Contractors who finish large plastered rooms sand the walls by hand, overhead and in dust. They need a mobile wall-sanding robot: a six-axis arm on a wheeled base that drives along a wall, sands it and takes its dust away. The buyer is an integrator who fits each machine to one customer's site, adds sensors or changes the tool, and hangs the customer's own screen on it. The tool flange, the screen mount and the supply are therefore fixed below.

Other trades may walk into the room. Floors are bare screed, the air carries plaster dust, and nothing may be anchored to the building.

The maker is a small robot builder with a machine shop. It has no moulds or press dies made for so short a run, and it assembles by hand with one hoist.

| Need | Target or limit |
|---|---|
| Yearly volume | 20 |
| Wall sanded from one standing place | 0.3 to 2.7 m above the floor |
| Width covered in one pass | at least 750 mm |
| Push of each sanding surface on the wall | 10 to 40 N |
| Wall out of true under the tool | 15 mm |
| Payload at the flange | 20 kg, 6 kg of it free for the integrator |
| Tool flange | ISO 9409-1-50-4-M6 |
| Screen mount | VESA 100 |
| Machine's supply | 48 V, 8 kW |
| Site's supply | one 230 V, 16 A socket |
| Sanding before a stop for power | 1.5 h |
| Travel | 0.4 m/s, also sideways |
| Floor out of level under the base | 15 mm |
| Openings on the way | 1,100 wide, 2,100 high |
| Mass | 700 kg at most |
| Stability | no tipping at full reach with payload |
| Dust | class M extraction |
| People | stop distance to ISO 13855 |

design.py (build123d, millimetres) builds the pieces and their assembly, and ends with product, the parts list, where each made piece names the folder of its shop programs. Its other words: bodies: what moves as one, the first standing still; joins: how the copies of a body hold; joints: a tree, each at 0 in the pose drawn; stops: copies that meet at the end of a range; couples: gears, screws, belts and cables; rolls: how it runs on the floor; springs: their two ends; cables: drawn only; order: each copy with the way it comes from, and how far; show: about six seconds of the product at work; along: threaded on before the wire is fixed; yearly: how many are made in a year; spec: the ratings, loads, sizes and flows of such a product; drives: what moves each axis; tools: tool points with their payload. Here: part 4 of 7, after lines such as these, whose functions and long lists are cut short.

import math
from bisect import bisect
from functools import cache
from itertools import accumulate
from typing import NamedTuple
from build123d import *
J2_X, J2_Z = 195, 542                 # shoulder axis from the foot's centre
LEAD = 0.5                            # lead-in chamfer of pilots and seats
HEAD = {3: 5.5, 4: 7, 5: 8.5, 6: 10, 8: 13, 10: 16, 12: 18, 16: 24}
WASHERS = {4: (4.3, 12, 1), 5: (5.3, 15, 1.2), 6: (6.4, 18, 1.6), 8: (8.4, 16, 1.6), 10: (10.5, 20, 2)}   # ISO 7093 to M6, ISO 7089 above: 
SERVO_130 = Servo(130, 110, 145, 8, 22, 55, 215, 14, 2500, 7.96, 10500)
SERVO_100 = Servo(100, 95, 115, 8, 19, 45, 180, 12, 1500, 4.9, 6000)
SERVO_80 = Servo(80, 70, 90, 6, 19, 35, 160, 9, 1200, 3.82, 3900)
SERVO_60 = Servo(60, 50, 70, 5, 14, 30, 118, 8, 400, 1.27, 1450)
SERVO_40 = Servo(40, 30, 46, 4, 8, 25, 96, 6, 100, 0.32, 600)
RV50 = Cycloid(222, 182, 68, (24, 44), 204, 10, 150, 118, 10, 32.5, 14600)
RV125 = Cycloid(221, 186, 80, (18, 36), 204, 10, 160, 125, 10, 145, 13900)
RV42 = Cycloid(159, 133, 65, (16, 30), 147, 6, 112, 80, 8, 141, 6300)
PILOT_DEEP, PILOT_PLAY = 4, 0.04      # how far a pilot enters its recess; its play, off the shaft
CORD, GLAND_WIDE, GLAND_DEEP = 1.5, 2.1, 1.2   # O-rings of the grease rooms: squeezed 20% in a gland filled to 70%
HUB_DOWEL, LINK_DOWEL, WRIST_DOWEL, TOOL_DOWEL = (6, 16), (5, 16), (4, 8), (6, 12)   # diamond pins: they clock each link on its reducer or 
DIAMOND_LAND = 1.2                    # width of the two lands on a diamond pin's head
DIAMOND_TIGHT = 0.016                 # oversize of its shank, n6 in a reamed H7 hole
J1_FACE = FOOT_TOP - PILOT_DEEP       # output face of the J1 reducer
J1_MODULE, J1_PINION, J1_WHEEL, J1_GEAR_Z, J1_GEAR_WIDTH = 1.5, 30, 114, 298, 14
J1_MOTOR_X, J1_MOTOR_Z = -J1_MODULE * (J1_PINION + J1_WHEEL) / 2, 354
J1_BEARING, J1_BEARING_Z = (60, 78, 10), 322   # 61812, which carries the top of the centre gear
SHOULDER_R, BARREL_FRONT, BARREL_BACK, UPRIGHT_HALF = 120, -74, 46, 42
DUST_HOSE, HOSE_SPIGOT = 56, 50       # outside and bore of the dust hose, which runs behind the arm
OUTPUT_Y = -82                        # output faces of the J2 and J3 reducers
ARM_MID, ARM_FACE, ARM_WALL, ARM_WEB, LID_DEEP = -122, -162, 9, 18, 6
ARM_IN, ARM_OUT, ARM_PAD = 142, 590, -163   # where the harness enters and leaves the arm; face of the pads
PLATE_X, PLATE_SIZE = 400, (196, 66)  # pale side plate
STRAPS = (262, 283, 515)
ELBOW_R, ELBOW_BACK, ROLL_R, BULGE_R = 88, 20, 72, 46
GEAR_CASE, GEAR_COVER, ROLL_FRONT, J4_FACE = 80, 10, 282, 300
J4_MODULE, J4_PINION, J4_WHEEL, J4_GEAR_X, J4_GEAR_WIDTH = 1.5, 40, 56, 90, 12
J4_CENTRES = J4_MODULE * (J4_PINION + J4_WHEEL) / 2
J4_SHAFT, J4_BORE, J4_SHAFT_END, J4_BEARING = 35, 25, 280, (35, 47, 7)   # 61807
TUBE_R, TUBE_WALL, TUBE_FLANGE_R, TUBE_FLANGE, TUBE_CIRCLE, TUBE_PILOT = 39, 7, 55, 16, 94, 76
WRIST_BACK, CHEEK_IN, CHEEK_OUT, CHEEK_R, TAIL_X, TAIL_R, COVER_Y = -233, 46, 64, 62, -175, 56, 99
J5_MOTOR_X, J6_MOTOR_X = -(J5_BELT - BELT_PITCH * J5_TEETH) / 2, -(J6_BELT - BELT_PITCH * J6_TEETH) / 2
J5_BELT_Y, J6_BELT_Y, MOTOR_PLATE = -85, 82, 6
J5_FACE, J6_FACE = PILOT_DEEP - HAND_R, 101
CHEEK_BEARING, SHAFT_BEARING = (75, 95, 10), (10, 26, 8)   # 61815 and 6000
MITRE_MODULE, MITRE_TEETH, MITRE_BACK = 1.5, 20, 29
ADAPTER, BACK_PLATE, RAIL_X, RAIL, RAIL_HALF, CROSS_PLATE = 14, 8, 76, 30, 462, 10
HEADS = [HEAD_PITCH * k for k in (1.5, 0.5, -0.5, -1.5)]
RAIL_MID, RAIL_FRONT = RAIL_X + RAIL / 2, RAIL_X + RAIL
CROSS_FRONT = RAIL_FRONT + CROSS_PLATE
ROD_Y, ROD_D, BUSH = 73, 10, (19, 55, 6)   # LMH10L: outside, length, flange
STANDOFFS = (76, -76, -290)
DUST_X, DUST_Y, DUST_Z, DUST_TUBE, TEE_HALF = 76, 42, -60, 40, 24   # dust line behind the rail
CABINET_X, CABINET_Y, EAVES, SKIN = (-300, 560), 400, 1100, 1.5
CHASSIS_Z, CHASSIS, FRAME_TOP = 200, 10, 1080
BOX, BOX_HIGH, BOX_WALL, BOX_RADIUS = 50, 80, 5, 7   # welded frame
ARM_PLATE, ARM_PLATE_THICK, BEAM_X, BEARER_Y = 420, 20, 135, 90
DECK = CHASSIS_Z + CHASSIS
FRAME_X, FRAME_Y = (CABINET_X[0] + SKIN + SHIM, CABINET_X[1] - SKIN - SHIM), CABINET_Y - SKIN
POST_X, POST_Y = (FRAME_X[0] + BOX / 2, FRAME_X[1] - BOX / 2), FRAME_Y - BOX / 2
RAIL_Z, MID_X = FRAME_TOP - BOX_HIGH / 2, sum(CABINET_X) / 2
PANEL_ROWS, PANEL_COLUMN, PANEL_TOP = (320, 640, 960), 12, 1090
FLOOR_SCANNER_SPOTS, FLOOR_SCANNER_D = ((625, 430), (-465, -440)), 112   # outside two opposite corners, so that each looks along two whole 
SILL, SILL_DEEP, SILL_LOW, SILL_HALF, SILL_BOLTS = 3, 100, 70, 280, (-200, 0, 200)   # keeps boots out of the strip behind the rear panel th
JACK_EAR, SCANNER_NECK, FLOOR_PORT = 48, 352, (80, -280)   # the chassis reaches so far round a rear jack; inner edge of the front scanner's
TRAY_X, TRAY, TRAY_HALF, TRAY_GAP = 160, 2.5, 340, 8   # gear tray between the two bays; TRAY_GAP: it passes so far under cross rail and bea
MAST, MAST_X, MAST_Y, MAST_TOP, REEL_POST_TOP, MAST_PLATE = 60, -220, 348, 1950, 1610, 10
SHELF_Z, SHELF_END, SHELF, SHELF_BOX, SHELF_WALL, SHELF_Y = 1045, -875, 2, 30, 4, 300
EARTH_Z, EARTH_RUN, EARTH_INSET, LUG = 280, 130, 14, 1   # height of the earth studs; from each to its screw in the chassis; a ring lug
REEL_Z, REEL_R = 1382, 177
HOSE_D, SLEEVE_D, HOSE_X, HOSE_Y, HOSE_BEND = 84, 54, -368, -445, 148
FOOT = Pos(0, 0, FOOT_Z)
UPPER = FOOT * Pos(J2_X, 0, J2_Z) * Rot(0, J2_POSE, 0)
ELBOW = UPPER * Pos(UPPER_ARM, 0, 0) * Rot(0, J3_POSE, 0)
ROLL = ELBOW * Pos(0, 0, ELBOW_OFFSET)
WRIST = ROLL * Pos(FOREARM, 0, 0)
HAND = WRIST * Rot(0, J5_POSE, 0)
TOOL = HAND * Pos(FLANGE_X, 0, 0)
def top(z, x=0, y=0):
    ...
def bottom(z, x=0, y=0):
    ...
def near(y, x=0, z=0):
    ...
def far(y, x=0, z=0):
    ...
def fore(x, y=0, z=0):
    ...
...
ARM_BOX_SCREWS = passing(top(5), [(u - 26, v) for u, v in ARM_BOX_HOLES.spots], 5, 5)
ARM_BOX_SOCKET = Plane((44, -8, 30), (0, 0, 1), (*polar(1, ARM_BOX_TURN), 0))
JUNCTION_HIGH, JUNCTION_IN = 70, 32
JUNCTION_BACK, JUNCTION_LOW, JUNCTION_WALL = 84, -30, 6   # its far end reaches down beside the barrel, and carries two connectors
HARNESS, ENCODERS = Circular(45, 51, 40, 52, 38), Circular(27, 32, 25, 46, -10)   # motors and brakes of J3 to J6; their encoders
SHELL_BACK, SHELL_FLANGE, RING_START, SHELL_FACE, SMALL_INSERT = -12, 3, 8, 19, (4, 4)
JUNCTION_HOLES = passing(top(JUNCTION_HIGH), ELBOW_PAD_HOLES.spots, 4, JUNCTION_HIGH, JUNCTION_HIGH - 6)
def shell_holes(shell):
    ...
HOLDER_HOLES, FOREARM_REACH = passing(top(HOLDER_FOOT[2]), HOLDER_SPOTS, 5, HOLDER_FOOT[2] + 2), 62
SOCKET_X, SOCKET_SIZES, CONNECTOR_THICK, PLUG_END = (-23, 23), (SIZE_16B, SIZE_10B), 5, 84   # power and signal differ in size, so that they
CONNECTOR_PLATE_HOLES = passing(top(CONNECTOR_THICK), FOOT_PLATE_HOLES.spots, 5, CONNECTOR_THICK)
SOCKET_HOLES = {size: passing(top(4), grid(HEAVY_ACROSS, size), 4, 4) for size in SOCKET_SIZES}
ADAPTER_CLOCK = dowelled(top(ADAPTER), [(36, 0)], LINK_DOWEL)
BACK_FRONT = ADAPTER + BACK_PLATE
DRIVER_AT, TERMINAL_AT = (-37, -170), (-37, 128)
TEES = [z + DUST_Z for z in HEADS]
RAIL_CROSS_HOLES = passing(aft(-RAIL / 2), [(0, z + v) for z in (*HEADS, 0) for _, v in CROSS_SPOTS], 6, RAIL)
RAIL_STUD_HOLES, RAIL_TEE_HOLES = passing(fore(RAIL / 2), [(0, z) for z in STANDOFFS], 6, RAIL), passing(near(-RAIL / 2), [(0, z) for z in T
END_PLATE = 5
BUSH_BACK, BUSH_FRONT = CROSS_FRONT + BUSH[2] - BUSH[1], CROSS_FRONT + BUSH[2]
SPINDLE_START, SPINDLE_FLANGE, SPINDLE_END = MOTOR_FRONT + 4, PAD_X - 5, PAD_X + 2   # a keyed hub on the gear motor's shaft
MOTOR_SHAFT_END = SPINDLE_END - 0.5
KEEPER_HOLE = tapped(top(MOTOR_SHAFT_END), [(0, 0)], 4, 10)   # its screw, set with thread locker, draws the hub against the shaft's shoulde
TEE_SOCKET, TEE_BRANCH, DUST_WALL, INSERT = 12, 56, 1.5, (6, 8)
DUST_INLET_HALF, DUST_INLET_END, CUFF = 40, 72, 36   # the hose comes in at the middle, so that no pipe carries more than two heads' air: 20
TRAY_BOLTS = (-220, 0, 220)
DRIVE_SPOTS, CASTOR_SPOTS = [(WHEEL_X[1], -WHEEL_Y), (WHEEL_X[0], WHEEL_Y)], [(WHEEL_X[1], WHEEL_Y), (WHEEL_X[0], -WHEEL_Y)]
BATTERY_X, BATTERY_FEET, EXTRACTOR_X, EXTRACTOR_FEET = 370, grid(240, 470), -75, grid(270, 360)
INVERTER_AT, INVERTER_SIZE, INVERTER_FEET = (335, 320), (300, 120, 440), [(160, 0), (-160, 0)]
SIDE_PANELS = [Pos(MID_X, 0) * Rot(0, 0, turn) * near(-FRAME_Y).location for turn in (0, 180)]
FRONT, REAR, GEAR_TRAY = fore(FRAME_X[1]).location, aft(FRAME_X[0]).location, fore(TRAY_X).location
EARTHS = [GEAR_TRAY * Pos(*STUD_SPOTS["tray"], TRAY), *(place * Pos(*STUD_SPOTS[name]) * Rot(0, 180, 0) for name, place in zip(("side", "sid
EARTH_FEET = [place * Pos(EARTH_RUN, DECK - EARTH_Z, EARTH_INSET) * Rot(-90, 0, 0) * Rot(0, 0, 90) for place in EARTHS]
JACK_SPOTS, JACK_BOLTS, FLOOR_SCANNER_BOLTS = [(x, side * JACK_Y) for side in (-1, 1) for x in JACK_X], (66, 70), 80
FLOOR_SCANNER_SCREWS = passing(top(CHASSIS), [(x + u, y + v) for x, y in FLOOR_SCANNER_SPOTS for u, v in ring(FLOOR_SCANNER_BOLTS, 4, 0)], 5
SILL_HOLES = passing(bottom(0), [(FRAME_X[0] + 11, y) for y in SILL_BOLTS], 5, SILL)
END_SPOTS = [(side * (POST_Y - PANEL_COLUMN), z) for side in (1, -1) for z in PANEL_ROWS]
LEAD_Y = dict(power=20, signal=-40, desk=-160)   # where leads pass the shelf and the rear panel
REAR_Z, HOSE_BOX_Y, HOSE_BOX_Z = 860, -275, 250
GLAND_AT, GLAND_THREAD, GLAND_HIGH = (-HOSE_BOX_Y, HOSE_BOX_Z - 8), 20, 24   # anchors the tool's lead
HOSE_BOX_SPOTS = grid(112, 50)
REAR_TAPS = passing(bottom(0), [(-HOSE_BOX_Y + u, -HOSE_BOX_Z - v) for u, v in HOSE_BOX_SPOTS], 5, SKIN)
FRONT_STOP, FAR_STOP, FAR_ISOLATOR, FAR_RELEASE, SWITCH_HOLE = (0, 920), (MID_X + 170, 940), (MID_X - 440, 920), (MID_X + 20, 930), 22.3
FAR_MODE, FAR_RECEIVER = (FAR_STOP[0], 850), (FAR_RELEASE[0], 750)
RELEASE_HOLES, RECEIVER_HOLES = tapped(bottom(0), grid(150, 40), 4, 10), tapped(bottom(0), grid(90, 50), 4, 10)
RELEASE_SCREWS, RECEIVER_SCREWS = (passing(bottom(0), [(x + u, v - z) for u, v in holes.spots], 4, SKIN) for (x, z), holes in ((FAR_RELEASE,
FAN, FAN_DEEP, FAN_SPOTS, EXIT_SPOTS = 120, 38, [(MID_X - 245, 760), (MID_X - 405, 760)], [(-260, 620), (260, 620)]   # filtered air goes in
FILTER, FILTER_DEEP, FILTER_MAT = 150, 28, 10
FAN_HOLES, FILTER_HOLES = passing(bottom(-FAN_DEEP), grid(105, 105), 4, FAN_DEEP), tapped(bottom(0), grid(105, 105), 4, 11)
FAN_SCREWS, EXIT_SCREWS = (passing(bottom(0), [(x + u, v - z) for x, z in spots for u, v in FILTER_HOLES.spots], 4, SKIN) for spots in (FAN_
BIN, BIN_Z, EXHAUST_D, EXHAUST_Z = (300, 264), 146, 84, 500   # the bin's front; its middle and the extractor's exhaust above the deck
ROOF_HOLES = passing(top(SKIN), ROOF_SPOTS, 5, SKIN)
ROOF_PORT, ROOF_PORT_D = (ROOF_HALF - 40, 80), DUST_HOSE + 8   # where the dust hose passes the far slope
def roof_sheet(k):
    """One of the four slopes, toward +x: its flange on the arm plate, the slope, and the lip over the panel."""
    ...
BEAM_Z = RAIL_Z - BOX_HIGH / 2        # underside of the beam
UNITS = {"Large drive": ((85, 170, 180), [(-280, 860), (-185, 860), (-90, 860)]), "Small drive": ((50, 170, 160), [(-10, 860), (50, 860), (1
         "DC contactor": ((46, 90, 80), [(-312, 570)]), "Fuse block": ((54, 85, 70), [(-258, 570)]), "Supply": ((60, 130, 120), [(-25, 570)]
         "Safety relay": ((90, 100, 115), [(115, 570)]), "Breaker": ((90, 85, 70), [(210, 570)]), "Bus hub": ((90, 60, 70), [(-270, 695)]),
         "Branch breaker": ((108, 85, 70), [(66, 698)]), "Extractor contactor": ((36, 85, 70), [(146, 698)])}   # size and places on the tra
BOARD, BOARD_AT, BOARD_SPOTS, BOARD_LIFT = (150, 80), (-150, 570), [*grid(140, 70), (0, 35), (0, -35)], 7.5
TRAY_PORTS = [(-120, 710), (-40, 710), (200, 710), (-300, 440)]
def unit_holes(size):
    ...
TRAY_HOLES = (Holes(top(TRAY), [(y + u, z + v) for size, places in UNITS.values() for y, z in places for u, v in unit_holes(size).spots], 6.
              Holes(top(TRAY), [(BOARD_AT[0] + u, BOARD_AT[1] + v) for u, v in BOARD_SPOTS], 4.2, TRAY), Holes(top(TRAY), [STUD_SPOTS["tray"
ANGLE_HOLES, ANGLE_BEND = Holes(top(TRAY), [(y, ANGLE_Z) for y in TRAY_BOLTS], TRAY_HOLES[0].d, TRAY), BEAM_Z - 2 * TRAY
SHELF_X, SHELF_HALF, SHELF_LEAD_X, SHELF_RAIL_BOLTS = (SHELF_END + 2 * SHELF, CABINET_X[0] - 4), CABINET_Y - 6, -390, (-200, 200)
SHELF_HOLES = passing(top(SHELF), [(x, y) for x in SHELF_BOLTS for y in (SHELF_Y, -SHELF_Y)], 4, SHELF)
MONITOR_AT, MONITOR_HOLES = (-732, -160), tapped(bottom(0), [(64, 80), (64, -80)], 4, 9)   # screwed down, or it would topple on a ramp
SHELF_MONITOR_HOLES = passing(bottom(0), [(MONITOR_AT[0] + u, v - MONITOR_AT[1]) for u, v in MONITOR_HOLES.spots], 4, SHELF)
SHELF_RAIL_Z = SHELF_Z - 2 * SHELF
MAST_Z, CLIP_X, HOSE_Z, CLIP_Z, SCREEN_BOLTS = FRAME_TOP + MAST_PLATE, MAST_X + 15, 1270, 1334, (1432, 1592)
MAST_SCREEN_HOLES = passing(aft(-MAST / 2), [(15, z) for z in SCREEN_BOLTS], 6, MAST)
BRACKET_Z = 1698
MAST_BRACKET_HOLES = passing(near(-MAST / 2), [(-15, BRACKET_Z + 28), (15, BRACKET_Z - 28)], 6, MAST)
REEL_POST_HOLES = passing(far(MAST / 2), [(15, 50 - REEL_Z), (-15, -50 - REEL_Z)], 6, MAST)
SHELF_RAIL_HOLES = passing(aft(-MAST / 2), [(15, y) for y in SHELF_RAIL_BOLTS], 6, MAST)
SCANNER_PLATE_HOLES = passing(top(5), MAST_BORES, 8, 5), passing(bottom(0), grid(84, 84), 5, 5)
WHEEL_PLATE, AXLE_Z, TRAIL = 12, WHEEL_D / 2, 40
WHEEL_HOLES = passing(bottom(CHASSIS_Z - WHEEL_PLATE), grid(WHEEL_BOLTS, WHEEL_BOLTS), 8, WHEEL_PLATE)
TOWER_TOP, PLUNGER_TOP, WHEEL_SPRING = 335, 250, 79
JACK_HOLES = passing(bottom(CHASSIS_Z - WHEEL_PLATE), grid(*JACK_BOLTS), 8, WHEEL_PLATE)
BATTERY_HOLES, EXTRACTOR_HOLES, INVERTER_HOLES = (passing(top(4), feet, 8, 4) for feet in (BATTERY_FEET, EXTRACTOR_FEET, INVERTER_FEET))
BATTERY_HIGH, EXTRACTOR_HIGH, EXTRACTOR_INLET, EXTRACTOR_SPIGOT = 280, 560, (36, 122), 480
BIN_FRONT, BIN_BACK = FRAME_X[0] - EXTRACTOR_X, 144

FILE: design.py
def make_extractor():
    """Its housing and its exhaust stand against the rear panel, so that neither dust nor exhaust air gets into the cabinet."""
    with BuildPart() as extractor:
        prism(top(0), rounded_box(300, 390, 16), 0, 4)
        block((BIN_FRONT, BIN_BACK + 6), (-165, 165), (0, 2 * BIN_Z))
        turned(top(0), [(0, 2 * BIN_Z), (158, 2 * BIN_Z), (158, 430, 4), (85, 430), (85, EXTRACTOR_HIGH, 16), (0, EXTRACTOR_HIGH)])   # filter and turbines
        barrel(top(0, *EXTRACTOR_INLET), HOSE_SPIGOT, 420, EXTRACTOR_SPIGOT)
        barrel(fore(0, 0, EXHAUST_Z), EXHAUST_D, BIN_FRONT, 0)
        barrel(fore(0, 0, EXHAUST_Z), EXHAUST_D - 6, BIN_FRONT, -60, Mode.SUBTRACT)
        prism(fore(0, 0, BIN_Z), rounded_box(BIN[0] + 0.4, BIN[1] + 0.4, 0), BIN_FRONT, BIN_BACK, Mode.SUBTRACT)
        barrel(top(0, *EXTRACTOR_INLET), HOSE_SPIGOT - 5, BIN_Z, EXTRACTOR_SPIGOT, Mode.SUBTRACT)
        machine(EXTRACTOR_HOLES)
    return extractor.part


def make_dust_bin():
    """A drawer that pulls out through the rear panel."""
    with BuildPart() as drawer:
        prism(fore(0, 0, BIN_Z), rounded_box(*BIN, 2), BIN_FRONT - 6, BIN_BACK)
        block((BIN_FRONT + 4, BIN_BACK - 3), (2 - BIN[0] / 2, BIN[0] / 2 - 2), (BIN_Z - BIN[1] / 2 + 3, 2 * BIN_Z), 8, Mode.SUBTRACT)
        prism(top(BIN_Z + 60, BIN_FRONT - 18), pierced(rounded_box(44, 130, 10), rounded_box(26, 106, 4, 1)), 0, 16)   # handle of its catch
    return drawer.part


@cache
def make_unit(size):
    """A drive or other unit on the gear tray: its back plate with two ears, its case, and the terminals in front."""
    width, high, deep = size
    with BuildPart() as unit:
        block((-width / 2, width / 2), (-high / 2 - 15, high / 2 + 15), (0, 2), 3)
        block((-width / 2, width / 2), (-high / 2, high / 2), (2, deep - 12), 2)
        for side in (1, -1):
            block((-0.3 * width, 0.3 * width), (side * high / 10, side * 0.42 * high), (deep - 12, deep), 1)
        machine(unit_holes(size))
    return unit.part


@cache
def make_fan():
    """Draws air in through its filter, and keeps the cabinet above the room's pressure."""
    with BuildPart() as fan:
        prism(top(0), pierced(rounded_box(FAN, FAN, 6), disc(FAN - 4)), 0, -FAN_DEEP)
        barrel(top(0), 52, -2, -FAN_DEEP)
        for turn in (45, 135):
            prism(top(0), Rot(0, 0, turn) * rounded_box(FAN, 5, 0), 3 - FAN_DEEP, -FAN_DEEP)
        blade = prism(fore(0, 0, -18), Rot(0, 0, 50) * rounded_box(30, 1.5, 0), 20, FAN / 2 - 5, Mode.PRIVATE)
        add([Rot(0, 0, 360 * k / 7) * blade for k in range(7)])
        machine(FAN_HOLES)
    return fan.part


@cache
def make_filter_frame():
    """Its louvred front is pulled off to change the mat."""
    with BuildPart() as frame:
        softened(top(0), rounded_box(FILTER, FILTER, 6), 0, FILTER_DEEP, 3)
        barrel(top(0), FAN - 4, 0, FILTER_DEEP - 4, Mode.SUBTRACT)
        prism(top(0), rounded_box(FILTER - 14, FILTER - 14, 2), FILTER_DEEP - 2 - FILTER_MAT, FILTER_DEEP - 2, Mode.SUBTRACT)
        for v in range(-60, 61, 12):
            prism(top(0), slot(FILTER - 20, 8, 0, v), FILTER_DEEP - 3, FILTER_DEEP, Mode.SUBTRACT)
        machine(FILTER_HOLES)
    return frame.part


@cache
def make_filter_mat():
    with BuildPart() as mat:
        prism(top(0), rounded_box(FILTER - 14, FILTER - 14, 2), FILTER_DEEP - 2 - FILTER_MAT, FILTER_DEEP - 2)
    return mat.part


def make_brake_release():
    """A key switch that feeds the brakes past the open safety relay, and a hold-to-run button for each."""
    with BuildPart() as box:
        softened(top(0), rounded_box(170, 60, 8), 0, 28, 4)
        barrel(top(0), 20, -12, 0)
        barrel(top(0, -62), 26, 28, 36)
        for x in range(-30, 71, 20):
            barrel(top(0, x), 14, 28, 31)
        machine(RELEASE_HOLES)
    return box.part


@cache
def make_stop_button():
    return lathe_piece([(0, -44), (10, -44), (10, -14), (11, -14), (11, 0), (28, 0), (28, 2), (12, 2), (12, 18), (20, 18), (20, 30, 6), (0, 30)])


def make_mode_switch():
    with BuildPart() as switch:
        turned(top(0), [(0, -44), (10, -44), (10, -14), (11, -14), (11, 0), (15, 0), (15, 12, 2), (0, 12)])
        prism(far(0), outline([(-4, -12), (4, -12), (4, -18), (11, -18, 3), (11, -36, 6), (-11, -36, 6), (-11, -18, 3), (-4, -18)]), -1, 1)
    return switch.part


def make_radio_receiver():
    """On the outside of the steel cabinet, its aerial upward."""
    with BuildPart() as receiver:
        softened(top(0), rounded_box(110, 70, 8), 0, 36, 4)
        barrel(top(0), 20, -12, 0)
        softened(far(0, 36, 20), disc(10), 30, 125, 3)
        machine(RECEIVER_HOLES)
    return receiver.part


ISOLATOR_BACK = -52


def make_isolator():
    """Its case lies behind the panel; its neck and key stand out."""
    with BuildPart() as isolator:
        block((-40, 40), (-40, 40), (ISOLATOR_BACK, -SKIN), 8)
        barrel(top(0), 22, -SKIN, 12)
        block((-3, 3), (-10, 10), (12, 30), 2)
    return isolator.part


@cache
def make_switch_nut():
    with BuildPart() as nut:
        prism(top(0), pierced(outline(ring(31, 6)), disc(22)), -SKIN - 6, -SKIN)
    return nut.part


# ================================================================ Computer, screens and reel, all bought
def make_computer():
    with BuildPart() as tower:
        softened(near(0, 0, 188), rounded_box(176, 360, 5), -200, 200, 6)
        prism(near(0, 0, 62), rounded_box(168, 100, 4), 199, 204)
        barrel(near(0, -6, 66), 52, 203, 207)
        barrel(near(0, -6, 66), 22, 206, 210)
        prism(near(0, 50, 66), rounded_box(48, 34, 4), 201, 205, Mode.SUBTRACT)
        for z in (330, 284):
            prism(near(0, 0, z), rounded_box(148, 42, 2), 198.5, 201, Mode.SUBTRACT)   # drive bays
        for u, v in grid(130, 330):
            barrel(top(0, u, v), 24, 0, 9)
    return tower.part


def make_monitor():
    with BuildPart() as monitor:
        prism(aft(0, 0, 222), rounded_box(450, 312, 6), -24, 0)
        prism(aft(0, 0, 226), rounded_box(418, 268, 1), -2, 0, Mode.SUBTRACT)
        softened(fore(0, 0, 196), rounded_box(300, 190, 20), 24, 54, 14)
        prism(near(0), outline([(50, 190), (50, 130), (96, 10), (126, 10), (72, 190)]), -32, 32)
        softened(top(0), rounded_box(140, 230, 40, 64), 0, 12, 5)
        machine(MONITOR_HOLES._replace(through=True))
    return monitor.part


def make_keyboard():
    with BuildPart() as keyboard:
        prism(near(0), outline([(-66, 0), (66, 0), (66, 30, 3), (-66, 14, 3)]), -220, 220)
        keys = Plane((0, 0, 22), (132, 0, 16), (-16, 0, 132))
        add([prism(keys, rounded_box(16, 16, 0, 19.5 * row, 19.5 * column), -1, 7, Mode.PRIVATE) for row in range(-2, 3) for column in range(-10, 11) if column not in (-6, -3) or row == 2])
    return keyboard.part


def make_mouse():
    with BuildPart() as mouse:
        add(flowing(top(6), [(-54, -12, 12, -6, 8, 3), (-36, -28, 28, -8, 20, 3), (10, -31, 31, -8, 30, 3), (40, -26, 26, -8, 23, 3), (54, -10, 10, -6, 8, 3)], count=9))
        block((-60, 60), (-40, 40), (-5, 0), mode=Mode.SUBTRACT)
    return mouse.part


def make_pendant():
    with BuildPart() as pendant:
        softened(top(0), rounded_box(180, 58, 14), 0, 36, 8)
        turned(top(0, 55), [(0, 36), (10, 36), (10, 44), (17, 44), (17, 54, 5), (0, 54)])   # stop button
        barrel(top(0, 18), 16, 36, 39)   # reset button
        for x in (-66, -40, -14):
            for y in (-10, 10):
                prism(top(0), rounded_box(18, 14, 3, x, y), 36, 38)   # axis, jog and start keys
        softened(far(29, -30, 15), rounded_box(64, 16, 6), 0, 7, 2)   # three-position enabling switch
    return pendant.part


SCREEN = Pos(-428, -130, 1725) * Rot(0, 0, -9) * Rot(0, -3, 0)
SCREEN_BACK = 46
SCREEN_HOLES = tapped(fore(SCREEN_BACK), grid(100, 100), 4, 8)   # VESA 100
SCREEN_ARM_HOLES = passing(Plane(SCREEN * fore(SCREEN_BACK + 4).location), SCREEN_HOLES.spots, 4, 4), passing(aft(MAST_X - MAST / 2 - 6, -MAST_Y), MAST_SCREEN_HOLES.spots, 6, 6)


def make_screen():
    with BuildPart() as screen:
        prism(fore(0), rounded_box(540, 382, 8), 0, 14)
        prism(fore(0), rounded_box(500, 320, 1), 0, 1.5, Mode.SUBTRACT)
        softened(fore(0, 0, 4), rounded_box(400, 250, 10), 14, SCREEN_BACK, 6)
        for y in range(-160, 170, 20):
            prism(fore(0, y, 100), rounded_box(8, 34, 0), SCREEN_BACK - 6, SCREEN_BACK, Mode.SUBTRACT)   # cooling slots
        machine(SCREEN_HOLES)
    return screen.part


def make_screen_arm():
    """In the cabinet's coordinates: wall plate, lower link, upright, two upper links and tilting head."""
    wall, pivot, head = MAST_X - MAST / 2, (-304, -340), (SCREEN * Pos(SCREEN_BACK + 26, 0, 0)).position
    with BuildPart() as arm:
        prism(aft(wall, -MAST_Y, sum(SCREEN_BOLTS) / 2), rounded_box(56, 196, 6), 0, 6)
        barrel(top(0, wall - 14, -MAST_Y), 22, 1448, 1576)
        for (x, y), z, r in (((wall - 14, -MAST_Y), (1462, 1530), 11), ((head.X, head.Y), (1596, 1660), 13), ((head.X, head.Y), (1690, 1744), 13)):
            prism(top(0, *pivot), Rot(0, 0, math.degrees(math.atan2(y - pivot[1], x - pivot[0]))) * teardrop(16, r, math.dist(pivot, (x, y))), *z)
        barrel(top(0, *pivot), 36, 1456, 1748)
        softened(top(0, head.X, head.Y), disc(32), 1592, 1790, 6)
        prism(Plane(SCREEN * fore(SCREEN_BACK).location), rounded_box(118, 118, 8), 0, 4)
        prism(Plane(SCREEN * fore(SCREEN_BACK).location), rounded_box(44, 84, 6), 4, 24)
        machine(*SCREEN_ARM_HOLES)
    return arm.part


REEL_HOLES = tapped(top(10), [(u, v + REEL_Z) for u, v in REEL_POST_HOLES.spots], 6, 10, True)


def make_reel_spindle():
    with BuildPart() as spindle:
        prism(top(0), rounded_box(56, 130, 6), 0, 10)
        turned(top(0), [(0, 6), (22, 6), (22, 16), (12, 16), (12, 96), (22, 96), (22, 102), (0, 102)])
        machine(REEL_HOLES)
    return spindle.part


def make_reel_drum():
    with BuildPart() as drum:
        turned(top(0), [(12.05, 16.1), (30, 16.1), (30, 26), (112, 26, 10), (112, 86, 10), (30, 86), (30, 95.9), (12.05, 95.9)])   # with the charging lead wound on
        for z in (22, 90):
            revolve(near(0) * disc(12, REEL_R - 6, z), Axis.Z)
            for angle in range(0, 360, 36):
                prism(top(0), Rot(0, 0, angle + 18) * rounded_box(REEL_R - 32, 6, 0, REEL_R / 2 + 10), z - 3, z + 3)
    return drum.part


# ================================================================ Conduit of the tool's lead
HOSE_BOX_X, HOSE_START, HOSE_PLAY = FRAME_X[0] - SKIN - HOSE_X, HOSE_BOX_Z + 20, 0.5
HOSE_WAY = [(HOSE_X, HOSE_Y, HOSE_START), (HOSE_X, HOSE_Y, HOSE_Z), (-106, HOSE_Y, HOSE_Z)]
SLEEVE_WAY = [(-136, HOSE_Y, HOSE_Z), (-96, HOSE_Y, HOSE_Z), (30, -436, 1226), (190, -420, 1212), (310, -404, 1256), (374, -392, 1346)]
HOSE_BOX_HOLES = tapped(bottom(0), [(u, -v) for u, v in HOSE_BOX_SPOTS], 5, 10)
CLIP_LEG = 8
CLIP_HOLE = passing(near(-MAST_Y - MAST / 2 - CLIP_LEG, CLIP_X, CLIP_Z), [(0, 0)], 6, CLIP_LEG)


def corrugated(way, outside, inside):
    """A hose along a curve: its skin runs out through the (distance, radius) pairs outside, and back through those inside."""
    rim = lambda s, r: Wire.make_circle(r, Plane(way @ (s / way.length), Vector(0, 1, 0).cross(way % (s / way.length)), way % (s / way.length)))
    walls = [[rim(*p) for p in side] for side in (outside, inside)]
    faces = [Face.make_surface_from_curves(a.edge(), b.edge()) for wall in walls for a, b in zip(wall, wall[1:])]
    return Solid(Shell(faces + [Face(walls[0][k], [walls[1][k]]) for k in (0, -1)])).fix()


def ribs(start, end, pitch, r):
    count = 2 * round((end - start) / pitch)
    return [(start + (end - start) * k / count, r - 3 * (k % 2)) for k in range(count + 1)]


def make_hose():
    with BuildLine() as way:
        FilletPolyline(*HOSE_WAY, radius=HOSE_BEND)
    line, r = Wire(way.edges()), HOSE_D / 2
    end = line.length
    with BuildPart() as hose:
        add(corrugated(line, [(0, r), *ribs(44, end - 112, 16, r), (end, r)], [(0, r - 5), *((end - 360 + 20 * k, r - 5) for k in range(14)), (end, r - 5)]))
    return hose.part


def sleeve_line():
    with BuildLine() as way:
        Line(*SLEEVE_WAY[:2])
        Spline(*SLEEVE_WAY[1:], tangents=[(1, 0, 0), (0.4, 0.1, 0.9)])
    return Wire(way.edges())


SLEEVE_LINE = sleeve_line()
SLEEVE_RIBS, TIED_RIBS = ribs(40, SLEEVE_LINE.length, 14, SLEEVE_D / 2), (36, 46)


def make_sleeve():
    """Its cuff is a funnel inside, so that the lead runs over no step."""
    r, cuff = SLEEVE_D / 2, HOSE_D / 2 - 5 + 0.02
    with BuildPart() as sleeve:
        add(corrugated(SLEEVE_LINE, [(0, cuff), (30, cuff), *SLEEVE_RIBS], [(0, cuff - 1.5), *((SLEEVE_LINE.length * k / 20, r - 6) for k in range(1, 21))]))
    return sleeve.part


def make_hose_tape():
    """Wound over the hose's end and the sleeve's cuff; its loose end hangs down."""
    r, neck = HOSE_D / 2 + 0.05, SLEEVE_D / 2 + 0.2
    with BuildPart() as tape:
        turned(fore(0), [(r, -20), (r + 1, -20), (r + 1, 0.6), (neck + 1, 10), (neck, 10), (r, 0)])
        prism(near(0), outline([(-18, -r - 0.5), (-2, -r - 0.5), (42, -76, 12), (82, -62), (88, -78), (38, -96, 26)]), -0.5, 0.5)
    return tape.part


@cache
def make_sleeve_tie():
    r = SLEEVE_D / 2 + 0.1
    with BuildPart() as tie:
        prism(top(0), pierced(disc(2 * r + 2.6), disc(2 * r)), -2.4, 2.4)
        block((r + 0.5, r + 6), (-3.5, 3.5), (-3.5, 3.5))
        block((r + 5, r + 24), (-0.6, 0.6), (-2.4, 2.4))   # its tail
    return tie.part


def make_hose_box():
    """On the rear panel, z away from it."""
    socket = far(0, HOSE_BOX_Y - HOSE_Y, HOSE_BOX_X)
    with BuildPart() as box:
        prism(top(0), rounded_box(130, 68, 8), 0, 14)
        prism(far(0), outline([(-40, -4), (-40, -70, 40), (HOSE_BOX_Y - HOSE_Y + 20, -HOSE_BOX_X - 46, 30), (HOSE_BOX_Y - HOSE_Y + 20, -HOSE_BOX_X + 46, 20), (40, -4)]), -34, 18)
        barrel(socket, HOSE_D + 10, -34, 56)
        prism(far(0), outline([(-30, 1), (-30, -66, 34), (HOSE_BOX_Y - HOSE_Y, -HOSE_BOX_X - 36), (HOSE_BOX_Y - HOSE_Y, -HOSE_BOX_X + 36), (30, -12), (30, 1)]), -30, 14, Mode.SUBTRACT)
        barrel(socket, HOSE_D - 8, -30, 20, Mode.SUBTRACT)
        barrel(socket, HOSE_D + HOSE_PLAY, 20, 56, Mode.SUBTRACT)
        machine(HOSE_BOX_HOLES._replace(d=INSERT[0], kind="plain"))
    return box.part


def make_hose_clip():
    wall = -MAST_Y - MAST / 2
    with BuildPart() as clip:
        barrel(fore(CLIP_X, HOSE_Y, HOSE_Z), HOSE_D + 6, -10, 10)
        block((CLIP_X - 10, CLIP_X + 10), (HOSE_Y + 30, wall), (HOSE_Z - 12, HOSE_Z + 12))
        block((CLIP_X - 10, CLIP_X + 10), (wall - CLIP_LEG, wall), (HOSE_Z, CLIP_Z + 10))
        barrel(fore(CLIP_X, HOSE_Y, HOSE_Z), HOSE_D + HOSE_PLAY, -10, 10, Mode.SUBTRACT)
        machine(CLIP_HOLE)
    return clip.part


TOOL_LEAD = 11
ARM_EYE = (STRAPS[1], ARM_MID, -57)   # where the tool's lead is clamped under the upper arm, and beside the elbow's barrel
ELBOW_TIE_X, ELBOW_TIE_EYE = ROLL_FRONT - 5, polar(ROLL_R + 6.5, 145)


def make_strap(x):
    """A cable tie round the upper arm; the middle one has a clamp for the tool's lead."""
    rows = [r for r in even(ARM_ROWS, 661) if abs(r[0] - x) < 6.1]
    skin = lambda gap, ends: Solid.make_loft([near(ARM_MID) * slice_at(r[0] + over, r[1] - gap, r[2] + gap, r[3] - gap, r[4] + gap, r[5]) for r, over in zip((rows[0], rows[-1]), ends)])
    with BuildPart() as strap:
        add(skin(1.45, (0, 0)))
        if x == ARM_EYE[0]:
            prism(fore(*ARM_EYE), pierced(disc(TOOL_LEAD + 3.6), disc(TOOL_LEAD)), -4, 4)
        add(skin(0.15, (-0.5, 0.5)), mode=Mode.SUBTRACT)
    return strap.part


def make_elbow_tie():
    with BuildPart() as tie:
        prism(fore(ELBOW_TIE_X), pierced(disc(2 * ROLL_R + 0.8), disc(2 * ROLL_R - 1.8)), -3.5, 3.5)
        prism(fore(ELBOW_TIE_X, *ELBOW_TIE_EYE), pierced(disc(TOOL_LEAD + 3.6), disc(TOOL_LEAD)), -3.5, 3.5)
    return tie.part


def make_lead_gland():
    """M20, its thread along -z."""
    with BuildPart() as fitting:
        barrel(top(0), GLAND_THREAD, -10, 0)
        prism(top(0), outline(ring(27.7, 6)), 0, 14)
        softened(top(0), disc(23), 14, GLAND_HIGH, 5)
        barrel(top(0), TOOL_LEAD, -10, GLAND_HIGH, Mode.SUBTRACT)
    return fitting.part


def make_gland_nut():
    with BuildPart() as nut:
        prism(top(0), pierced(outline(ring(30, 6)), disc(GLAND_THREAD)), -SKIN - 6, -SKIN)
    return nut.part


# ================================================================ Standard parts
@cache
def make_screw(standard, size, length):
    with BuildPart() as screw:
        r, tip = size / 2, min(0.12 * size, 0.6)
        if standard == "ISO4026":
            turned(top(0), [(0, 0), (r, 0), (r, tip - length), (r - tip, -length), (0, -length)])
            high, key = 0, size / 2
        else:
            head, high, key = (HEAD[size] / 2, size, {3: 2.5, 4: 3, 5: 4, 6: 5, 8: 6, 10: 8, 16: 14}[size]) if standard == "ISO4762" else ({4: 3.8, 5: 4.75}[size], 0.55 * size, {4: 2.5, 5: 3}[size])
            crown = [(head, 0.9 * high), (0.9 * head, high)] if standard == "ISO4762" else [(head, 0.15 * high), (0.8 * head, 0.62 * high), (0.42 * head, high)]
            turned(top(0), [(0, -length), (r - tip, -length), (r, tip - length), (r, 0), (head, 0), *crown, (0, high)])
        prism(top(high), outline(ring(key / math.cos(math.pi / 6), 6)), 0, -0.55 * (high or size), Mode.SUBTRACT)
    return screw.part


@cache
def make_lock_nut(size):
    """ISO 7040, with a nylon insert."""
    flats, high, collar = {5: (8, 4.7, 6.2), 6: (10, 5.2, 7)}[size]
    with BuildPart() as nut:
        prism(top(0), outline(ring(flats / math.cos(math.pi / 6), 6, 0)), 0, high)
        turned(top(0), [(0, high), (0.47 * flats, high), (0.47 * flats, collar - 0.6), (0.4 * flats, collar), (0, collar)])
        barrel(top(0), size, 0, collar, Mode.SUBTRACT)
    return nut.part


@cache
def make_dowel(d, length):
    return lathe_piece([(0, 0), (d / 2 - 0.4, 0), (d / 2, 0.8), (d / 2, length - 0.8), (d / 2 - 0.4, length), (0, length)])


@cache
def make_diamond_pin(d, length):
    """Its round shank is pressed in. Its head bears on two lands only, and is free along x, which points at the pilot or round dowel that centres the piece."""
    r, head, land = (d + DIAMOND_TIGHT) / 2, (d - PILOT_PLAY) / 2, DIAMOND_LAND / 2
    edge, waist = math.sqrt(head ** 2 - land ** 2), 0.35 * d
    with BuildPart() as pin:
        turned(top(0), [(0, 0), (r - 0.4, 0), (r, 0.8), (r, length / 2), (head, length / 2), (head, length - 1), (head - LEAD, length), (0, length)])
        for side in (1, -1):
            prism(top(0), outline([(side * u, v) for u, v in ((waist, 0), (land, edge), (d, d), (d, -d), (land, -edge))]), length / 2, length, Mode.SUBTRACT)
    return pin.part


# ================================================================ Where the copies stand
def at(frame, plane, turn=0):
    return frame * plane.location * Rot(0, 0, turn)


CABINET = Pos()
POSTS = [Pos(x, y) * Rot(0, 0, 180 * (x < 0)) for x in POST_X for y in (-POST_Y, POST_Y)]
LONG_RAILS = [Pos(MID_X, -POST_Y, RAIL_Z), Pos(MID_X, POST_Y, RAIL_Z) * Rot(180, 0, 0)]
CROSS_RAILS, BEAMS = [Pos(x, 0, RAIL_Z) for x in POST_X], [Pos(x, 0, RAIL_Z) for x in (-BEAM_X, BEAM_X)]
BEARERS = [Pos(0, y, FRAME_TOP + BOX_HIGH / 2) for y in (-BEARER_Y, BEARER_Y)]
SHELF_ARMS = [Pos(0, y, SHELF_Z - SHELF - SHELF_BOX / 2) for y in (-SHELF_Y, SHELF_Y)]
RAIL_SLEEVES = [Pos(MAST_X + u, side * (MAST_Y + 15), FRAME_TOP - BOX_HIGH) for side in (-1, 1) for u in (15, -15)]
MAIN_MAST, REEL_POST = Pos(MAST_X, -MAST_Y), Pos(MAST_X, MAST_Y)
MAST_PLATES = [place * Pos(0, 0, FRAME_TOP) for place in (MAIN_MAST, REEL_POST)]
SHELF_TOP, SILL_AT = Pos(0, 0, SHELF_Z - SHELF), Pos(0, 0, CHASSIS_Z - SILL)
SHELF_RAIL = Pos(SHELF_END - MAST / 2, 0, SHELF_RAIL_Z) * Rot(90, 0, 0)
END_CAPS = [at(SHELF_RAIL, top(CABINET_Y)), at(SHELF_RAIL, bottom(-CABINET_Y)), REEL_POST * Pos(0, 0, REEL_POST_TOP)]
DRIVES, CASTORS = [Pos(*p) for p in DRIVE_SPOTS], [Pos(*p) for p in CASTOR_SPOTS]
DRIVE_WHEELS, CASTOR_WHEELS = [at(p, far(0, 0, AXLE_Z)) for p in DRIVES], [at(p, far(0, -TRAIL, AXLE_Z)) for p in CASTORS]
BATTERY, EXTRACTOR, REEL = Pos(BATTERY_X, 0, DECK), Pos(EXTRACTOR_X, 0, DECK), at(REEL_POST, far(MAST / 2, 0, REEL_Z))
ON_TRAY = {name: [GEAR_TRAY * Pos(*p, TRAY) for p in places] for name, (_, places) in UNITS.items()}
BRAKE_BOARD = GEAR_TRAY * Pos(*BOARD_AT, TRAY + BOARD_LIFT)
TRAY_ANGLE, BOARD_STANDOFFS = GEAR_TRAY * Pos(0, 0, -TRAY), [GEAR_TRAY * Pos(*p) for p in TRAY_HOLES[1].spots]
CLINCH_NUTS = [sheet * Pos(*p) * Rot(180, 0, 0) for sheet, holes in ((GEAR_TRAY, TRAY_HOLES[0]), (TRAY_ANGLE, ANGLE_HOLES)) for p in holes.spots]
SHIMS = [at(CABINET, face(x, side * (POST_Y + PANEL_COLUMN), PANEL_ROWS[1]), 180 * (side * x < 0)) for side in (-1, 1) for face, x in zip((aft, fore), FRAME_X)]
INVERTER, EARTH_STUDS = Pos(*INVERTER_AT, DECK), [place * Pos(0, 0, -(SKIN if k else TRAY)) for k, place in enumerate(EARTHS)]
PANEL_GROMMETS, SHELF_GROMMETS = [REAR * Pos(-y, REAR_Z) for y in LEAD_Y.values()], [SHELF_TOP * Pos(SHELF_LEAD_X, y) for y in LEAD_Y.values()]
TRAY_GROMMETS = [GEAR_TRAY * Pos(*p) for p in TRAY_PORTS]
FAR_SIDE = SIDE_PANELS[1]
STOP_BUTTONS, ISOLATOR, BRAKE_RELEASE = [FRONT * Pos(*FRONT_STOP, SKIN), FAR_SIDE * Pos(*FAR_STOP, SKIN)], FAR_SIDE * Pos(*FAR_ISOLATOR, SKIN), FAR_SIDE * Pos(*FAR_RELEASE, SKIN)
MODE_SWITCH, RECEIVER, LEAD_GLAND = FAR_SIDE * Pos(*FAR_MODE, SKIN), FAR_SIDE * Pos(*FAR_RECEIVER, SKIN), REAR * Pos(*GLAND_AT) * Rot(0, 180, 0)
FANS, SWITCH_NUTS = [FAR_SIDE * Pos(*p) for p in FAN_SPOTS], [*STOP_BUTTONS, ISOLATOR * Pos(0, 0, SKIN + 6), MODE_SWITCH]
FILTERS = [place * Pos(*p, SKIN) for place, spots in ((FAR_SIDE, FAN_SPOTS), (REAR, EXIT_SPOTS)) for p in spots]
JACKS, FLOOR_SCANNERS = [Pos(x, y) * Rot(0, 0, 180 * (y > 0)) for x, y in JACK_SPOTS], [at(CABINET, bottom(CHASSIS_Z, *p), turn) for p, turn in zip(FLOOR_SCANNER_SPOTS, (-45, 135))]
WHEEL_SPRINGS, FLOOR_GROMMET = [p * Pos(0, 0, PLUNGER_TOP) for p in DRIVES], Pos(*FLOOR_PORT, CHASSIS_Z)
ROOF_GROMMET = FOOT * Rot(0, 0, 90) * bent(roof_sheet(1), roof_sheet(1).flaps[0]) * Pos(*ROOF_PORT)
SLEEVE_TIES = [Plane(SLEEVE_LINE @ (s := SLEEVE_RIBS[k][0] / SLEEVE_LINE.length), Vector(0, side, 0).cross(SLEEVE_LINE % s), SLEEVE_LINE % s).location for k, side in zip(TIED_RIBS, (-1, 1))]
HOSE_BOX, SCANNER_PLATE, MAST_BRACKET = REAR * Pos(-HOSE_BOX_Y, HOSE_BOX_Z, SKIN), MAIN_MAST * Pos(0, 0, MAST_TOP), at(MAIN_MAST, near(-MAST / 2, 0, BRACKET_Z))
COMPUTER, MONITOR, KEYBOARD, MOUSE, PENDANT = (Pos(x, y, SHELF_Z) for x, y in ((-506, -126), MONITOR_AT, (-806, -60), (-782, -352), (-625, -364)))
CONNECTOR = at(FOOT, FOOT_BOX)
SOCKETS = [CONNECTOR * Pos(x, 0, CONNECTOR_THICK) * Rot(0, 0, 180 * (x < 0)) for x in SOCKET_X]
WINDOW, CABLE_TUBE_AT = at(FOOT, TURRET_WINDOW), FOOT * Pos(0, 0, J1_FACE - FOOT_TUBE_SEAT.depth)
ENTRY = WINDOW * Pos(0, 0, WINDOW_COVER)

J1_UNIT_AT, J2_UNIT_AT, J3_UNIT_AT = at(FOOT, bottom(J1_FACE)), at(FOOT, near(OUTPUT_Y, J2_X, J2_Z)), at(ELBOW, near(OUTPUT_Y))
J1_MOTOR, J2_MOTOR, J3_MOTOR = at(FOOT, bottom(J1_MOTOR_Z, J1_MOTOR_X)), at(FOOT, near(BARREL_BACK, J2_X, J2_Z), 180), at(ELBOW, near(ELBOW_BACK), 90)
J4_MOTOR, J5_MOTOR, J6_MOTOR = at(ROLL, fore(GEAR_CASE - GEAR_COVER, 0, J4_CENTRES), 90), at(WRIST, near(-CHEEK_OUT, J5_MOTOR_X), 180), at(WRIST, far(CHEEK_OUT, J6_MOTOR_X), -90)
J1_ROTOR, J4_ROTOR = J1_MOTOR * Rot(0, 0, 180 / J1_PINION), J4_MOTOR * Rot(0, 0, 180 / J4_PINION)   # half a tooth on, to mesh
J1_GEAR, J1_BEARING_AT, OUTLET = FOOT * Pos(0, 0, J1_GEAR_Z), FOOT * Pos(0, 0, J1_BEARING_Z), at(FOOT, TURRET_OUTLET)
LID_PLACES = [at(UPPER, near(ARM_FACE + LID_DEEP, hub[0])) for hub in ARM_HUBS]
INLET, ARM_BOX, PALE_PLATE = (at(UPPER, near(ARM_PAD, x)) for x in (ARM_IN, ARM_OUT, PLATE_X))
GEAR_COVER_AT, JUNCTION = at(ELBOW, ELBOW_CASE), at(ELBOW, ELBOW_PAD)
ELBOW_CAP, J4_SHAFT_AT = GEAR_COVER_AT * Pos(0, 0, GEAR_COVER), at(ROLL, fore(0), 90)
J4_UNIT_AT, J4_GEAR, J4_BEARING_AT = (J4_SHAFT_AT * Pos(0, 0, x) for x in (J4_FACE, J4_GEAR_X, J4_SHAFT_START))
KEYS = [at(J4_SHAFT_AT, Plane((J4_SHAFT / 2 - KEY_SEAT, 0, z), (0, 0, 1), (1, 0, 0))) for z in J4_KEYS]
COLLARS = [at(OUTLET, top(OUTLET_END)), at(INLET, aft(-INLET_END, 0, INLET_Z)), at(ARM_BOX, ARM_BOX_SOCKET.offset(ARM_BOX_END)), at(JUNCTION, near(-JUNCTION_END, 0, JUNCTION_IN))]
CAP_GROMMET, WRIST_CONNECTOR = at(ELBOW_CAP, CAP_PORT), at(ROLL, fore(0))
SHELLS = {shell: at(JUNCTION, far(JUNCTION_BACK, 0, shell.height)) for shell in (HARNESS, ENCODERS)}
SMALL_INSERTS = [seat for shell, place in SHELLS.items() for seat in shell_holes(shell).seats(place, lift=-SHELL_FLANGE)]
LEAD_KNOT = Plane((606, -244, 1502), (0.66, -0.55, -0.52), (0.62, 0, 0.787)).location

HOSE_HOLDERS = [at(frame, holes.face) for frame, holes in ((FOOT, TURRET_HOLDER_HOLES), (UPPER, ARM_HOLDER_HOLES), (ELBOW, ELBOW_HOLDER_HOLES))]
FOREARM_HOLDER = at(ROLL, FOREARM_HOLDER_HOLES.face)
J5_PLATE_AT, J6_PLATE_AT = at(WRIST, near(-CHEEK_OUT, J5_MOTOR_X)), at(WRIST, far(CHEEK_OUT, J6_MOTOR_X))
BELT_COVERS = [at(WRIST, WRIST_NEAR), at(WRIST, WRIST_FAR)]
J5_CASE_AT, J5_OUTPUT_AT, J6_UNIT_AT, TRUNNION_AT = at(WRIST, far(J5_FACE)), at(HAND, far(J5_FACE)), at(HAND, fore(J6_FACE)), at(HAND, far(0))
J5_PULLEYS = [J5_MOTOR * Pos(0, 0, -J5_BELT_Y - CHEEK_OUT), at(WRIST, far(J5_BELT_Y))]
J6_PULLEYS = [J6_MOTOR * Pos(0, 0, J6_BELT_Y - CHEEK_OUT), TRUNNION_AT * Pos(0, 0, J6_BELT_Y) * Rot(0, 0, 180 / MITRE_TEETH)]
MITRE_GEARS = [TRUNNION_AT * Rot(0, 0, 180 / MITRE_TEETH), at(HAND, fore(0))]
CHEEK_BEARING_AT = TRUNNION_AT * Pos(0, 0, TRUNNION_COLLAR - CHEEK_BEARING[2])
SHAFT_BEARINGS = [TRUNNION_AT * Pos(0, 0, z) for z in (MITRE_BACK, SHAFT_SEATS[1])]

FACE, BACK, TOOL_RAIL = at(TOOL, fore(0)), at(TOOL, fore(ADAPTER)), TOOL * Pos(RAIL_MID, 0, 0)
STANDOFF_PLACES = [at(TOOL, fore(BACK_FRONT, 0, z)) for z in STANDOFFS]
GUARDS = [TOOL_RAIL * Pos(0, 0, z) for z in (RAIL_HALF, -RAIL_HALF - END_PLATE)]
HEAD_PLACES = [at(TOOL, fore(0, 0, z)) for z in HEADS]
CROSS_PLATES, SENSOR_ARM_AT = [p * Pos(0, 0, RAIL_FRONT) for p in HEAD_PLACES], at(TOOL, fore(RAIL_FRONT))
BUSHES, RODS, SPRINGS, STOP_WASHERS = ([p * Pos(y, 0, x) for p in HEAD_PLACES for y in (ROD_Y, -ROD_Y)] for x in (CROSS_FRONT, BUSH_BACK, BUSH_FRONT, BUSH_BACK - WASHERS[5][2]))
TEE_PLACES = [TOOL * Pos(DUST_X, DUST_Y, z) for z in TEES]
DUST_INLET, TEE_INSERTS = TOOL * Pos(DUST_X, DUST_Y, DUST_Z), [at(p, near(RAIL / 2 - DUST_Y, RAIL_MID - DUST_X)) for p in TEE_PLACES]
PIPES = [p * Pos(0, 0, TEE_HALF - TEE_SOCKET) for p in TEE_PLACES[1::2]]
SHORT_PIPES = [DUST_INLET * Pos(0, 0, DUST_INLET_HALF - TEE_SOCKET), TEE_PLACES[2] * Pos(0, 0, TEE_HALF - TEE_SOCKET)]
DUST_CAPS = [at(TEE_PLACES[0], bottom(TEE_HALF)), at(TEE_PLACES[-1], top(-TEE_HALF))]
HOSE_CUFFS = [at(DUST_INLET, far(DUST_INLET_END), 180), at(EXTRACTOR, top(EXTRACTOR_SPIGOT, *EXTRACTOR_INLET))]
BOX_INSERTS = HOSE_BOX_HOLES.seats(HOSE_BOX)
SPINDLE_DRIVER, TOOL_SOCKET = (BACK * Pos(*p, BACK_PLATE) for p in (DRIVER_AT, TERMINAL_AT))
FOOT_DOWEL_PLACES, COVER_DOWELS = FOOT_DOWELS.seats(FOOT, lift=-12), ELBOW_DOWELS.seats(ELBOW, lift=-8)


def clocked(frame, hole, dowel):
    """Where a diamond pin stands: half in its hole, with its free way toward the pilot's axis."""
    u, v = hole.spots[0]
    return hole.seats(frame, lift=-dowel[1] / 2)[0] * Rot(0, 0, math.degrees(math.atan2(v, u)))


HUB_DOWELS, LINK_DOWELS, WRIST_DOWELS = ([clocked(frame, hole, dowel) for frame, hole in rows] for dowel, rows in (
    (HUB_DOWEL, [(FOOT, FOOT_CLOCK), *((UPPER, holes) for holes in ARM_CLOCKS)]),
    (LINK_DOWEL, [*((ROLL, holes) for holes in FOREARM_CLOCKS), (FACE, ADAPTER_CLOCK)]),
    (WRIST_DOWEL, [(HAND, HAND_CLOCK), (FACE, FLANGE_CLOCK)])))


def set_screws(holes, length, shaft, *places):
    """Their tips bear on the shaft, which lies so far from the axis."""
    return holes.seats(*places, lift=shaft + length - holes.face.origin.Y)


def beyond(seats, grip):
    """Where the nuts of through bolts bear."""
    return [seat * Pos(0, 0, -grip) * Rot(180, 0, 0) for seat in seats]


def sunk(frame, step):
    """An O-ring in its gland: its bore and its place."""
    return round(step.d - 2 * GLAND_WIDE), [at(frame, step.face) * Pos(0, 0, -GLAND_DEEP / 2)]


O_RINGS = {"Tube ring": (TUBE_RING, [CABLE_TUBE_AT * Pos(0, 0, FOOT_TUBE_SEAT.depth - GLAND_DEEP / 2)]), **{f"J{k} output ring": sunk(UPPER, step) for k, step in enumerate(ARM_GLANDS, 2)},
           **{f"{name} ring": sunk(frame, step) for frame, steps in ((FOOT, TURRET_GLANDS), (ELBOW, ELBOW_GLANDS)) for name, step in steps.items()}}
UNDER = {   # washers: size, seats. They spread the load on aluminium and nylon, and bridge the profiles' slots
    "Shelf rail washer": (6, SHELF_RAIL_HOLES.seats(SHELF_RAIL)),
    "Screen arm washer": (6, beyond(SCREEN_ARM_HOLES[1].seats(), SCREEN_ARM_HOLES[1].depth + MAST)),
    "Reel washer": (6, beyond(REEL_POST_HOLES.seats(REEL_POST), MAST)),
    "Clip washer": (6, CLIP_HOLE.seats() + beyond(CLIP_HOLE.seats(), CLIP_LEG + MAST)),
    "Bracket washer": (6, beyond(MAST_BRACKET_HOLES.seats(MAIN_MAST), MAST)),
    "J2 output washer": (RV125.out_screw, ARM_BOLT_HOLES[0].seats(UPPER)),
    "J3 output washer": (RV42.out_screw, ARM_BOLT_HOLES[1].seats(UPPER)),
    "Rail washer": (6, RAIL_STUD_HOLES.seats(TOOL_RAIL)),
    "Cross plate washer": (6, RAIL_CROSS_HOLES.seats(TOOL_RAIL)),
    "Keeper washer": (4, KEEPER_HOLE.seats(*HEAD_PLACES, lift=SPINDLE_END - MOTOR_SHAFT_END))}


def on_washer(name):
    size, seats = UNDER[name]
    return [seat * Pos(0, 0, WASHERS[size][2]) for seat in seats]


# Screws of the arm, the tool and the wheels are set with threadlocker, the grease plugs with thread sealant; those of the reducers are class 12.9.
CAP, BUTTON, GRUB = "ISO4762", "ISO7380", "ISO4026"
SCREWS = {   # standard, size, length, seats
    "Earth screw": (CAP, 5, 10, [place * Pos(0, 0, LUG) for place in EARTH_FEET]),
    "Wheel screw": (CAP, 8, 20, WHEEL_HOLES.seats(*DRIVES, *CASTORS)),
    "Unit screw": (CAP, 5, 8, [s for name, (size, _) in UNITS.items() for s in unit_holes(size).seats(*ON_TRAY[name])]),
    "Board screw": (CAP, 3, 8, [BRAKE_BOARD * Pos(*p, 1.6) for p in BOARD_SPOTS]),
    "Tray screw": (CAP, 5, 10, [top(DECK + TRAY, BEAM_X, y).location for y in TRAY_BOLTS]),
    "Angle screw": (CAP, 5, 10, [bottom(BEAM_Z - TRAY, BEAM_X, y).location for y in TRAY_BOLTS] + ANGLE_HOLES.seats(GEAR_TRAY)),
    "Deck screw": (CAP, 8, 12, BATTERY_HOLES.seats(BATTERY) + EXTRACTOR_HOLES.seats(EXTRACTOR) + INVERTER_HOLES.seats(INVERTER)),
    "Roof screw": (BUTTON, 5, 10, ROOF_HOLES.seats(FOOT)),
    "Long mast bolt": (CAP, 8, 110, [at(place, bottom(0)) for place in RAIL_SLEEVES]),
    "Short mast bolt": (CAP, 8, 30, [bottom(FRAME_TOP, MAST_X + u, side * (MAST_Y - 15)).location for side in (-1, 1) for u in (15, -15)]),
    "Side panel screw": (BUTTON, 5, 12, [face(x, y, z).location for face, x in zip((aft, fore), CABINET_X) for y in (POST_Y + PANEL_COLUMN, -POST_Y - PANEL_COLUMN) for z in PANEL_ROWS]),
    "End panel screw": (BUTTON, 5, 8, [end * Pos(*p, SKIN) for end in (FRONT, REAR) for p in END_SPOTS]),
    "Fan screw": (CAP, 4, 50, FAN_HOLES.seats(*FANS)),
    "Filter screw": (CAP, 4, 10, EXIT_SCREWS.seats(REAR)),
    "Release screw": (CAP, 4, 10, RELEASE_SCREWS.seats(FAR_SIDE)),
    "Receiver screw": (CAP, 4, 10, RECEIVER_SCREWS.seats(FAR_SIDE)),
    "Jack screw": (CAP, 8, 20, JACK_HOLES.seats(*JACKS)),
    "Floor scanner screw": (BUTTON, 5, 16, FLOOR_SCANNER_SCREWS.seats(Pos(0, 0, CHASSIS_Z))),
    "Holder screw": (CAP, 5, 14, HOLDER_HOLES.seats(*HOSE_HOLDERS, FOREARM_HOLDER)),
    "Hose box screw": (CAP, 5, 10, REAR_TAPS.seats(REAR)),
    "Shelf screw": (BUTTON, 4, 8, SHELF_HOLES.seats(SHELF_TOP)),
    "Sill screw": (BUTTON, 5, 10, SILL_HOLES.seats(SILL_AT)),
    "Monitor screw": (BUTTON, 4, 10, SHELF_MONITOR_HOLES.seats(SHELF_TOP)),
    "Shelf rail bolt": (CAP, 6, 75, on_washer("Shelf rail washer")),
    "Screen arm bolt": (CAP, 6, 80, SCREEN_ARM_HOLES[1].seats()),
    "Screen screw": (CAP, 4, 10, SCREEN_ARM_HOLES[0].seats()),
    "Reel bolt": (CAP, 6, 70, on_washer("Reel washer")),
    "Clip bolt": (CAP, 6, 80, on_washer("Clip washer")[:1]),
    "Bracket bolt": (CAP, 6, 75, MAST_BRACKET_HOLES.seats(MAIN_MAST, lift=3)),
    "Scanner plate screw": (CAP, 8, 20, SCANNER_PLATE_HOLES[0].seats(SCANNER_PLATE)),
    "Scanner screw": (CAP, 5, 12, SCANNER_PLATE_HOLES[1].seats(SCANNER_PLATE)),
    "Foot bolt": (CAP, 16, 40, FOOT_BOLT_HOLES.seats(FOOT)),
    "Connector plate screw": (CAP, 5, 12, CONNECTOR_PLATE_HOLES.seats(CONNECTOR)),
    "Socket screw": (CAP, 4, 8, [seat for size, place in zip(SOCKET_SIZES, SOCKETS) for seat in SOCKET_HOLES[size].seats(place)]),
    "J1 carrier screw": (CAP, 10, 40, FOOT_RING.seats(FOOT)),
    "J1 case screw": (CAP, 10, 35, case_holes(RV50).seats(J1_UNIT_AT)),
    "J1 wheel screw": (CAP, 6, 25, J1_WHEEL_HOLES.seats(J1_GEAR)),
    "J1 motor screw": (CAP, 8, 25, servo_holes(SERVO_100).seats(J1_MOTOR)),
    "J1 set screw": (GRUB, 5, 8, set_screws(J1_PINION_SET, 8, SERVO_100.shaft / 2 - 0.01, J1_ROTOR)),
    "Turret plug": (GRUB, 8, 10, TURRET_FILLS.seats(FOOT, lift=-1.5) + TURRET_DRAINS.seats(FOOT, lift=-1.5) + TURRET_BACK_PORT.seats(FOOT)),
    "Window screw": (CAP, 5, 10, WINDOW_HOLES.seats(WINDOW)),
    "Entry screw": (CAP, 4, 20, ENTRY_HOLES.seats(ENTRY)),
    "Outlet screw": (CAP, 5, 12, FITTING_HOLES.seats(OUTLET)),
    "J2 case screw": (CAP, 10, 35, case_holes(RV125).seats(J2_UNIT_AT)),
    "J2 motor screw": (CAP, 8, 22, servo_holes(SERVO_130).seats(J2_MOTOR)),
    "J2 input screw": (CAP, 6, 80, [J2_MOTOR * Pos(0, 0, BARREL_BACK - OUTPUT_Y - INPUT_TIP)]),
    "J2 output screw": (CAP, 10, 35, on_washer("J2 output washer")),
    "J3 output screw": (CAP, 8, 35, on_washer("J3 output washer")),
    "Arm plug": (GRUB, 10, 10, ARM_PORTS.seats(UPPER, lift=1)),
    "Lid screw": (BUTTON, 4, 10, [s for k in (0, 1) for s in lid_holes(k).seats(LID_PLACES[k])]),
    "Side plate screw": (BUTTON, 4, 10, SIDE_PLATE_HOLES.seats(PALE_PLATE)),
    "Inlet screw": (CAP, 5, 16, FITTING_HOLES.seats(INLET) + ARM_BOX_SCREWS.seats(ARM_BOX)),
    "J3 case screw": (CAP, 6, 30, case_holes(RV42).seats(J3_UNIT_AT)),
    "J3 motor screw": (CAP, 6, 18, servo_holes(SERVO_80).seats(J3_MOTOR)),
    "J3 input screw": (CAP, 6, 70, [J3_MOTOR * Pos(0, 0, ELBOW_BACK - OUTPUT_Y - INPUT_TIP)]),
    "Elbow plug": (GRUB, 8, 10, ELBOW_PORTS.seats(ELBOW)),
    "Liner screw": (CAP, 4, 12, LINER_HOLES.seats(ELBOW_CAP)),
    "J4 case screw": (CAP, 5, 20, beyond(ELBOW_J4_HOLES.seats(ELBOW), J4_WALL)),
    "J4 output screw": (CAP, 5, 20, J4_OUTPUT_HOLES.seats(J4_UNIT_AT)),
    "J4 wheel set screw": (GRUB, 5, 8, set_screws(J4_WHEEL_SET, 8, J4_SHAFT_R, J4_GEAR)),
    "J4 motor screw": (CAP, 5, 16, servo_holes(SERVO_60).seats(J4_MOTOR)),
    "J4 set screw": (GRUB, 4, 8, set_screws(J4_PINION_SET, 8, SERVO_60.shaft / 2 - 0.01, J4_ROTOR)),
    "Gear cover screw": (CAP, 5, 20, GEAR_COVER_HOLES.seats(GEAR_COVER_AT)),
    "Cap screw": (CAP, 4, 12, CAP_HOLES.seats(ELBOW_CAP)),
    "Junction screw": (CAP, 4, 12, JUNCTION_HOLES.seats(JUNCTION)),
    "Harness screw": (CAP, 3, 8, [place * Pos(0, 0, SHELL_FLANGE) for place in SMALL_INSERTS]),
    "Wrist screw": (CAP, 6, 25, beyond(FOREARM_END_HOLES.seats(ROLL), TUBE_FLANGE)),
    "J5 motor screw": (CAP, 5, 14, servo_holes(SERVO_60).seats(J5_MOTOR)),
    "J6 motor screw": (CAP, 4, 12, servo_holes(SERVO_40).seats(J6_MOTOR)),
    "J5 plate screw": (CAP, 4, 14, [J5_PLATE_AT * Pos(*p, MOTOR_PLATE) for p in J5_SLOTS]),
    "J6 plate screw": (CAP, 4, 14, [J6_PLATE_AT * Pos(*p, MOTOR_PLATE) for p in J6_SLOTS]),
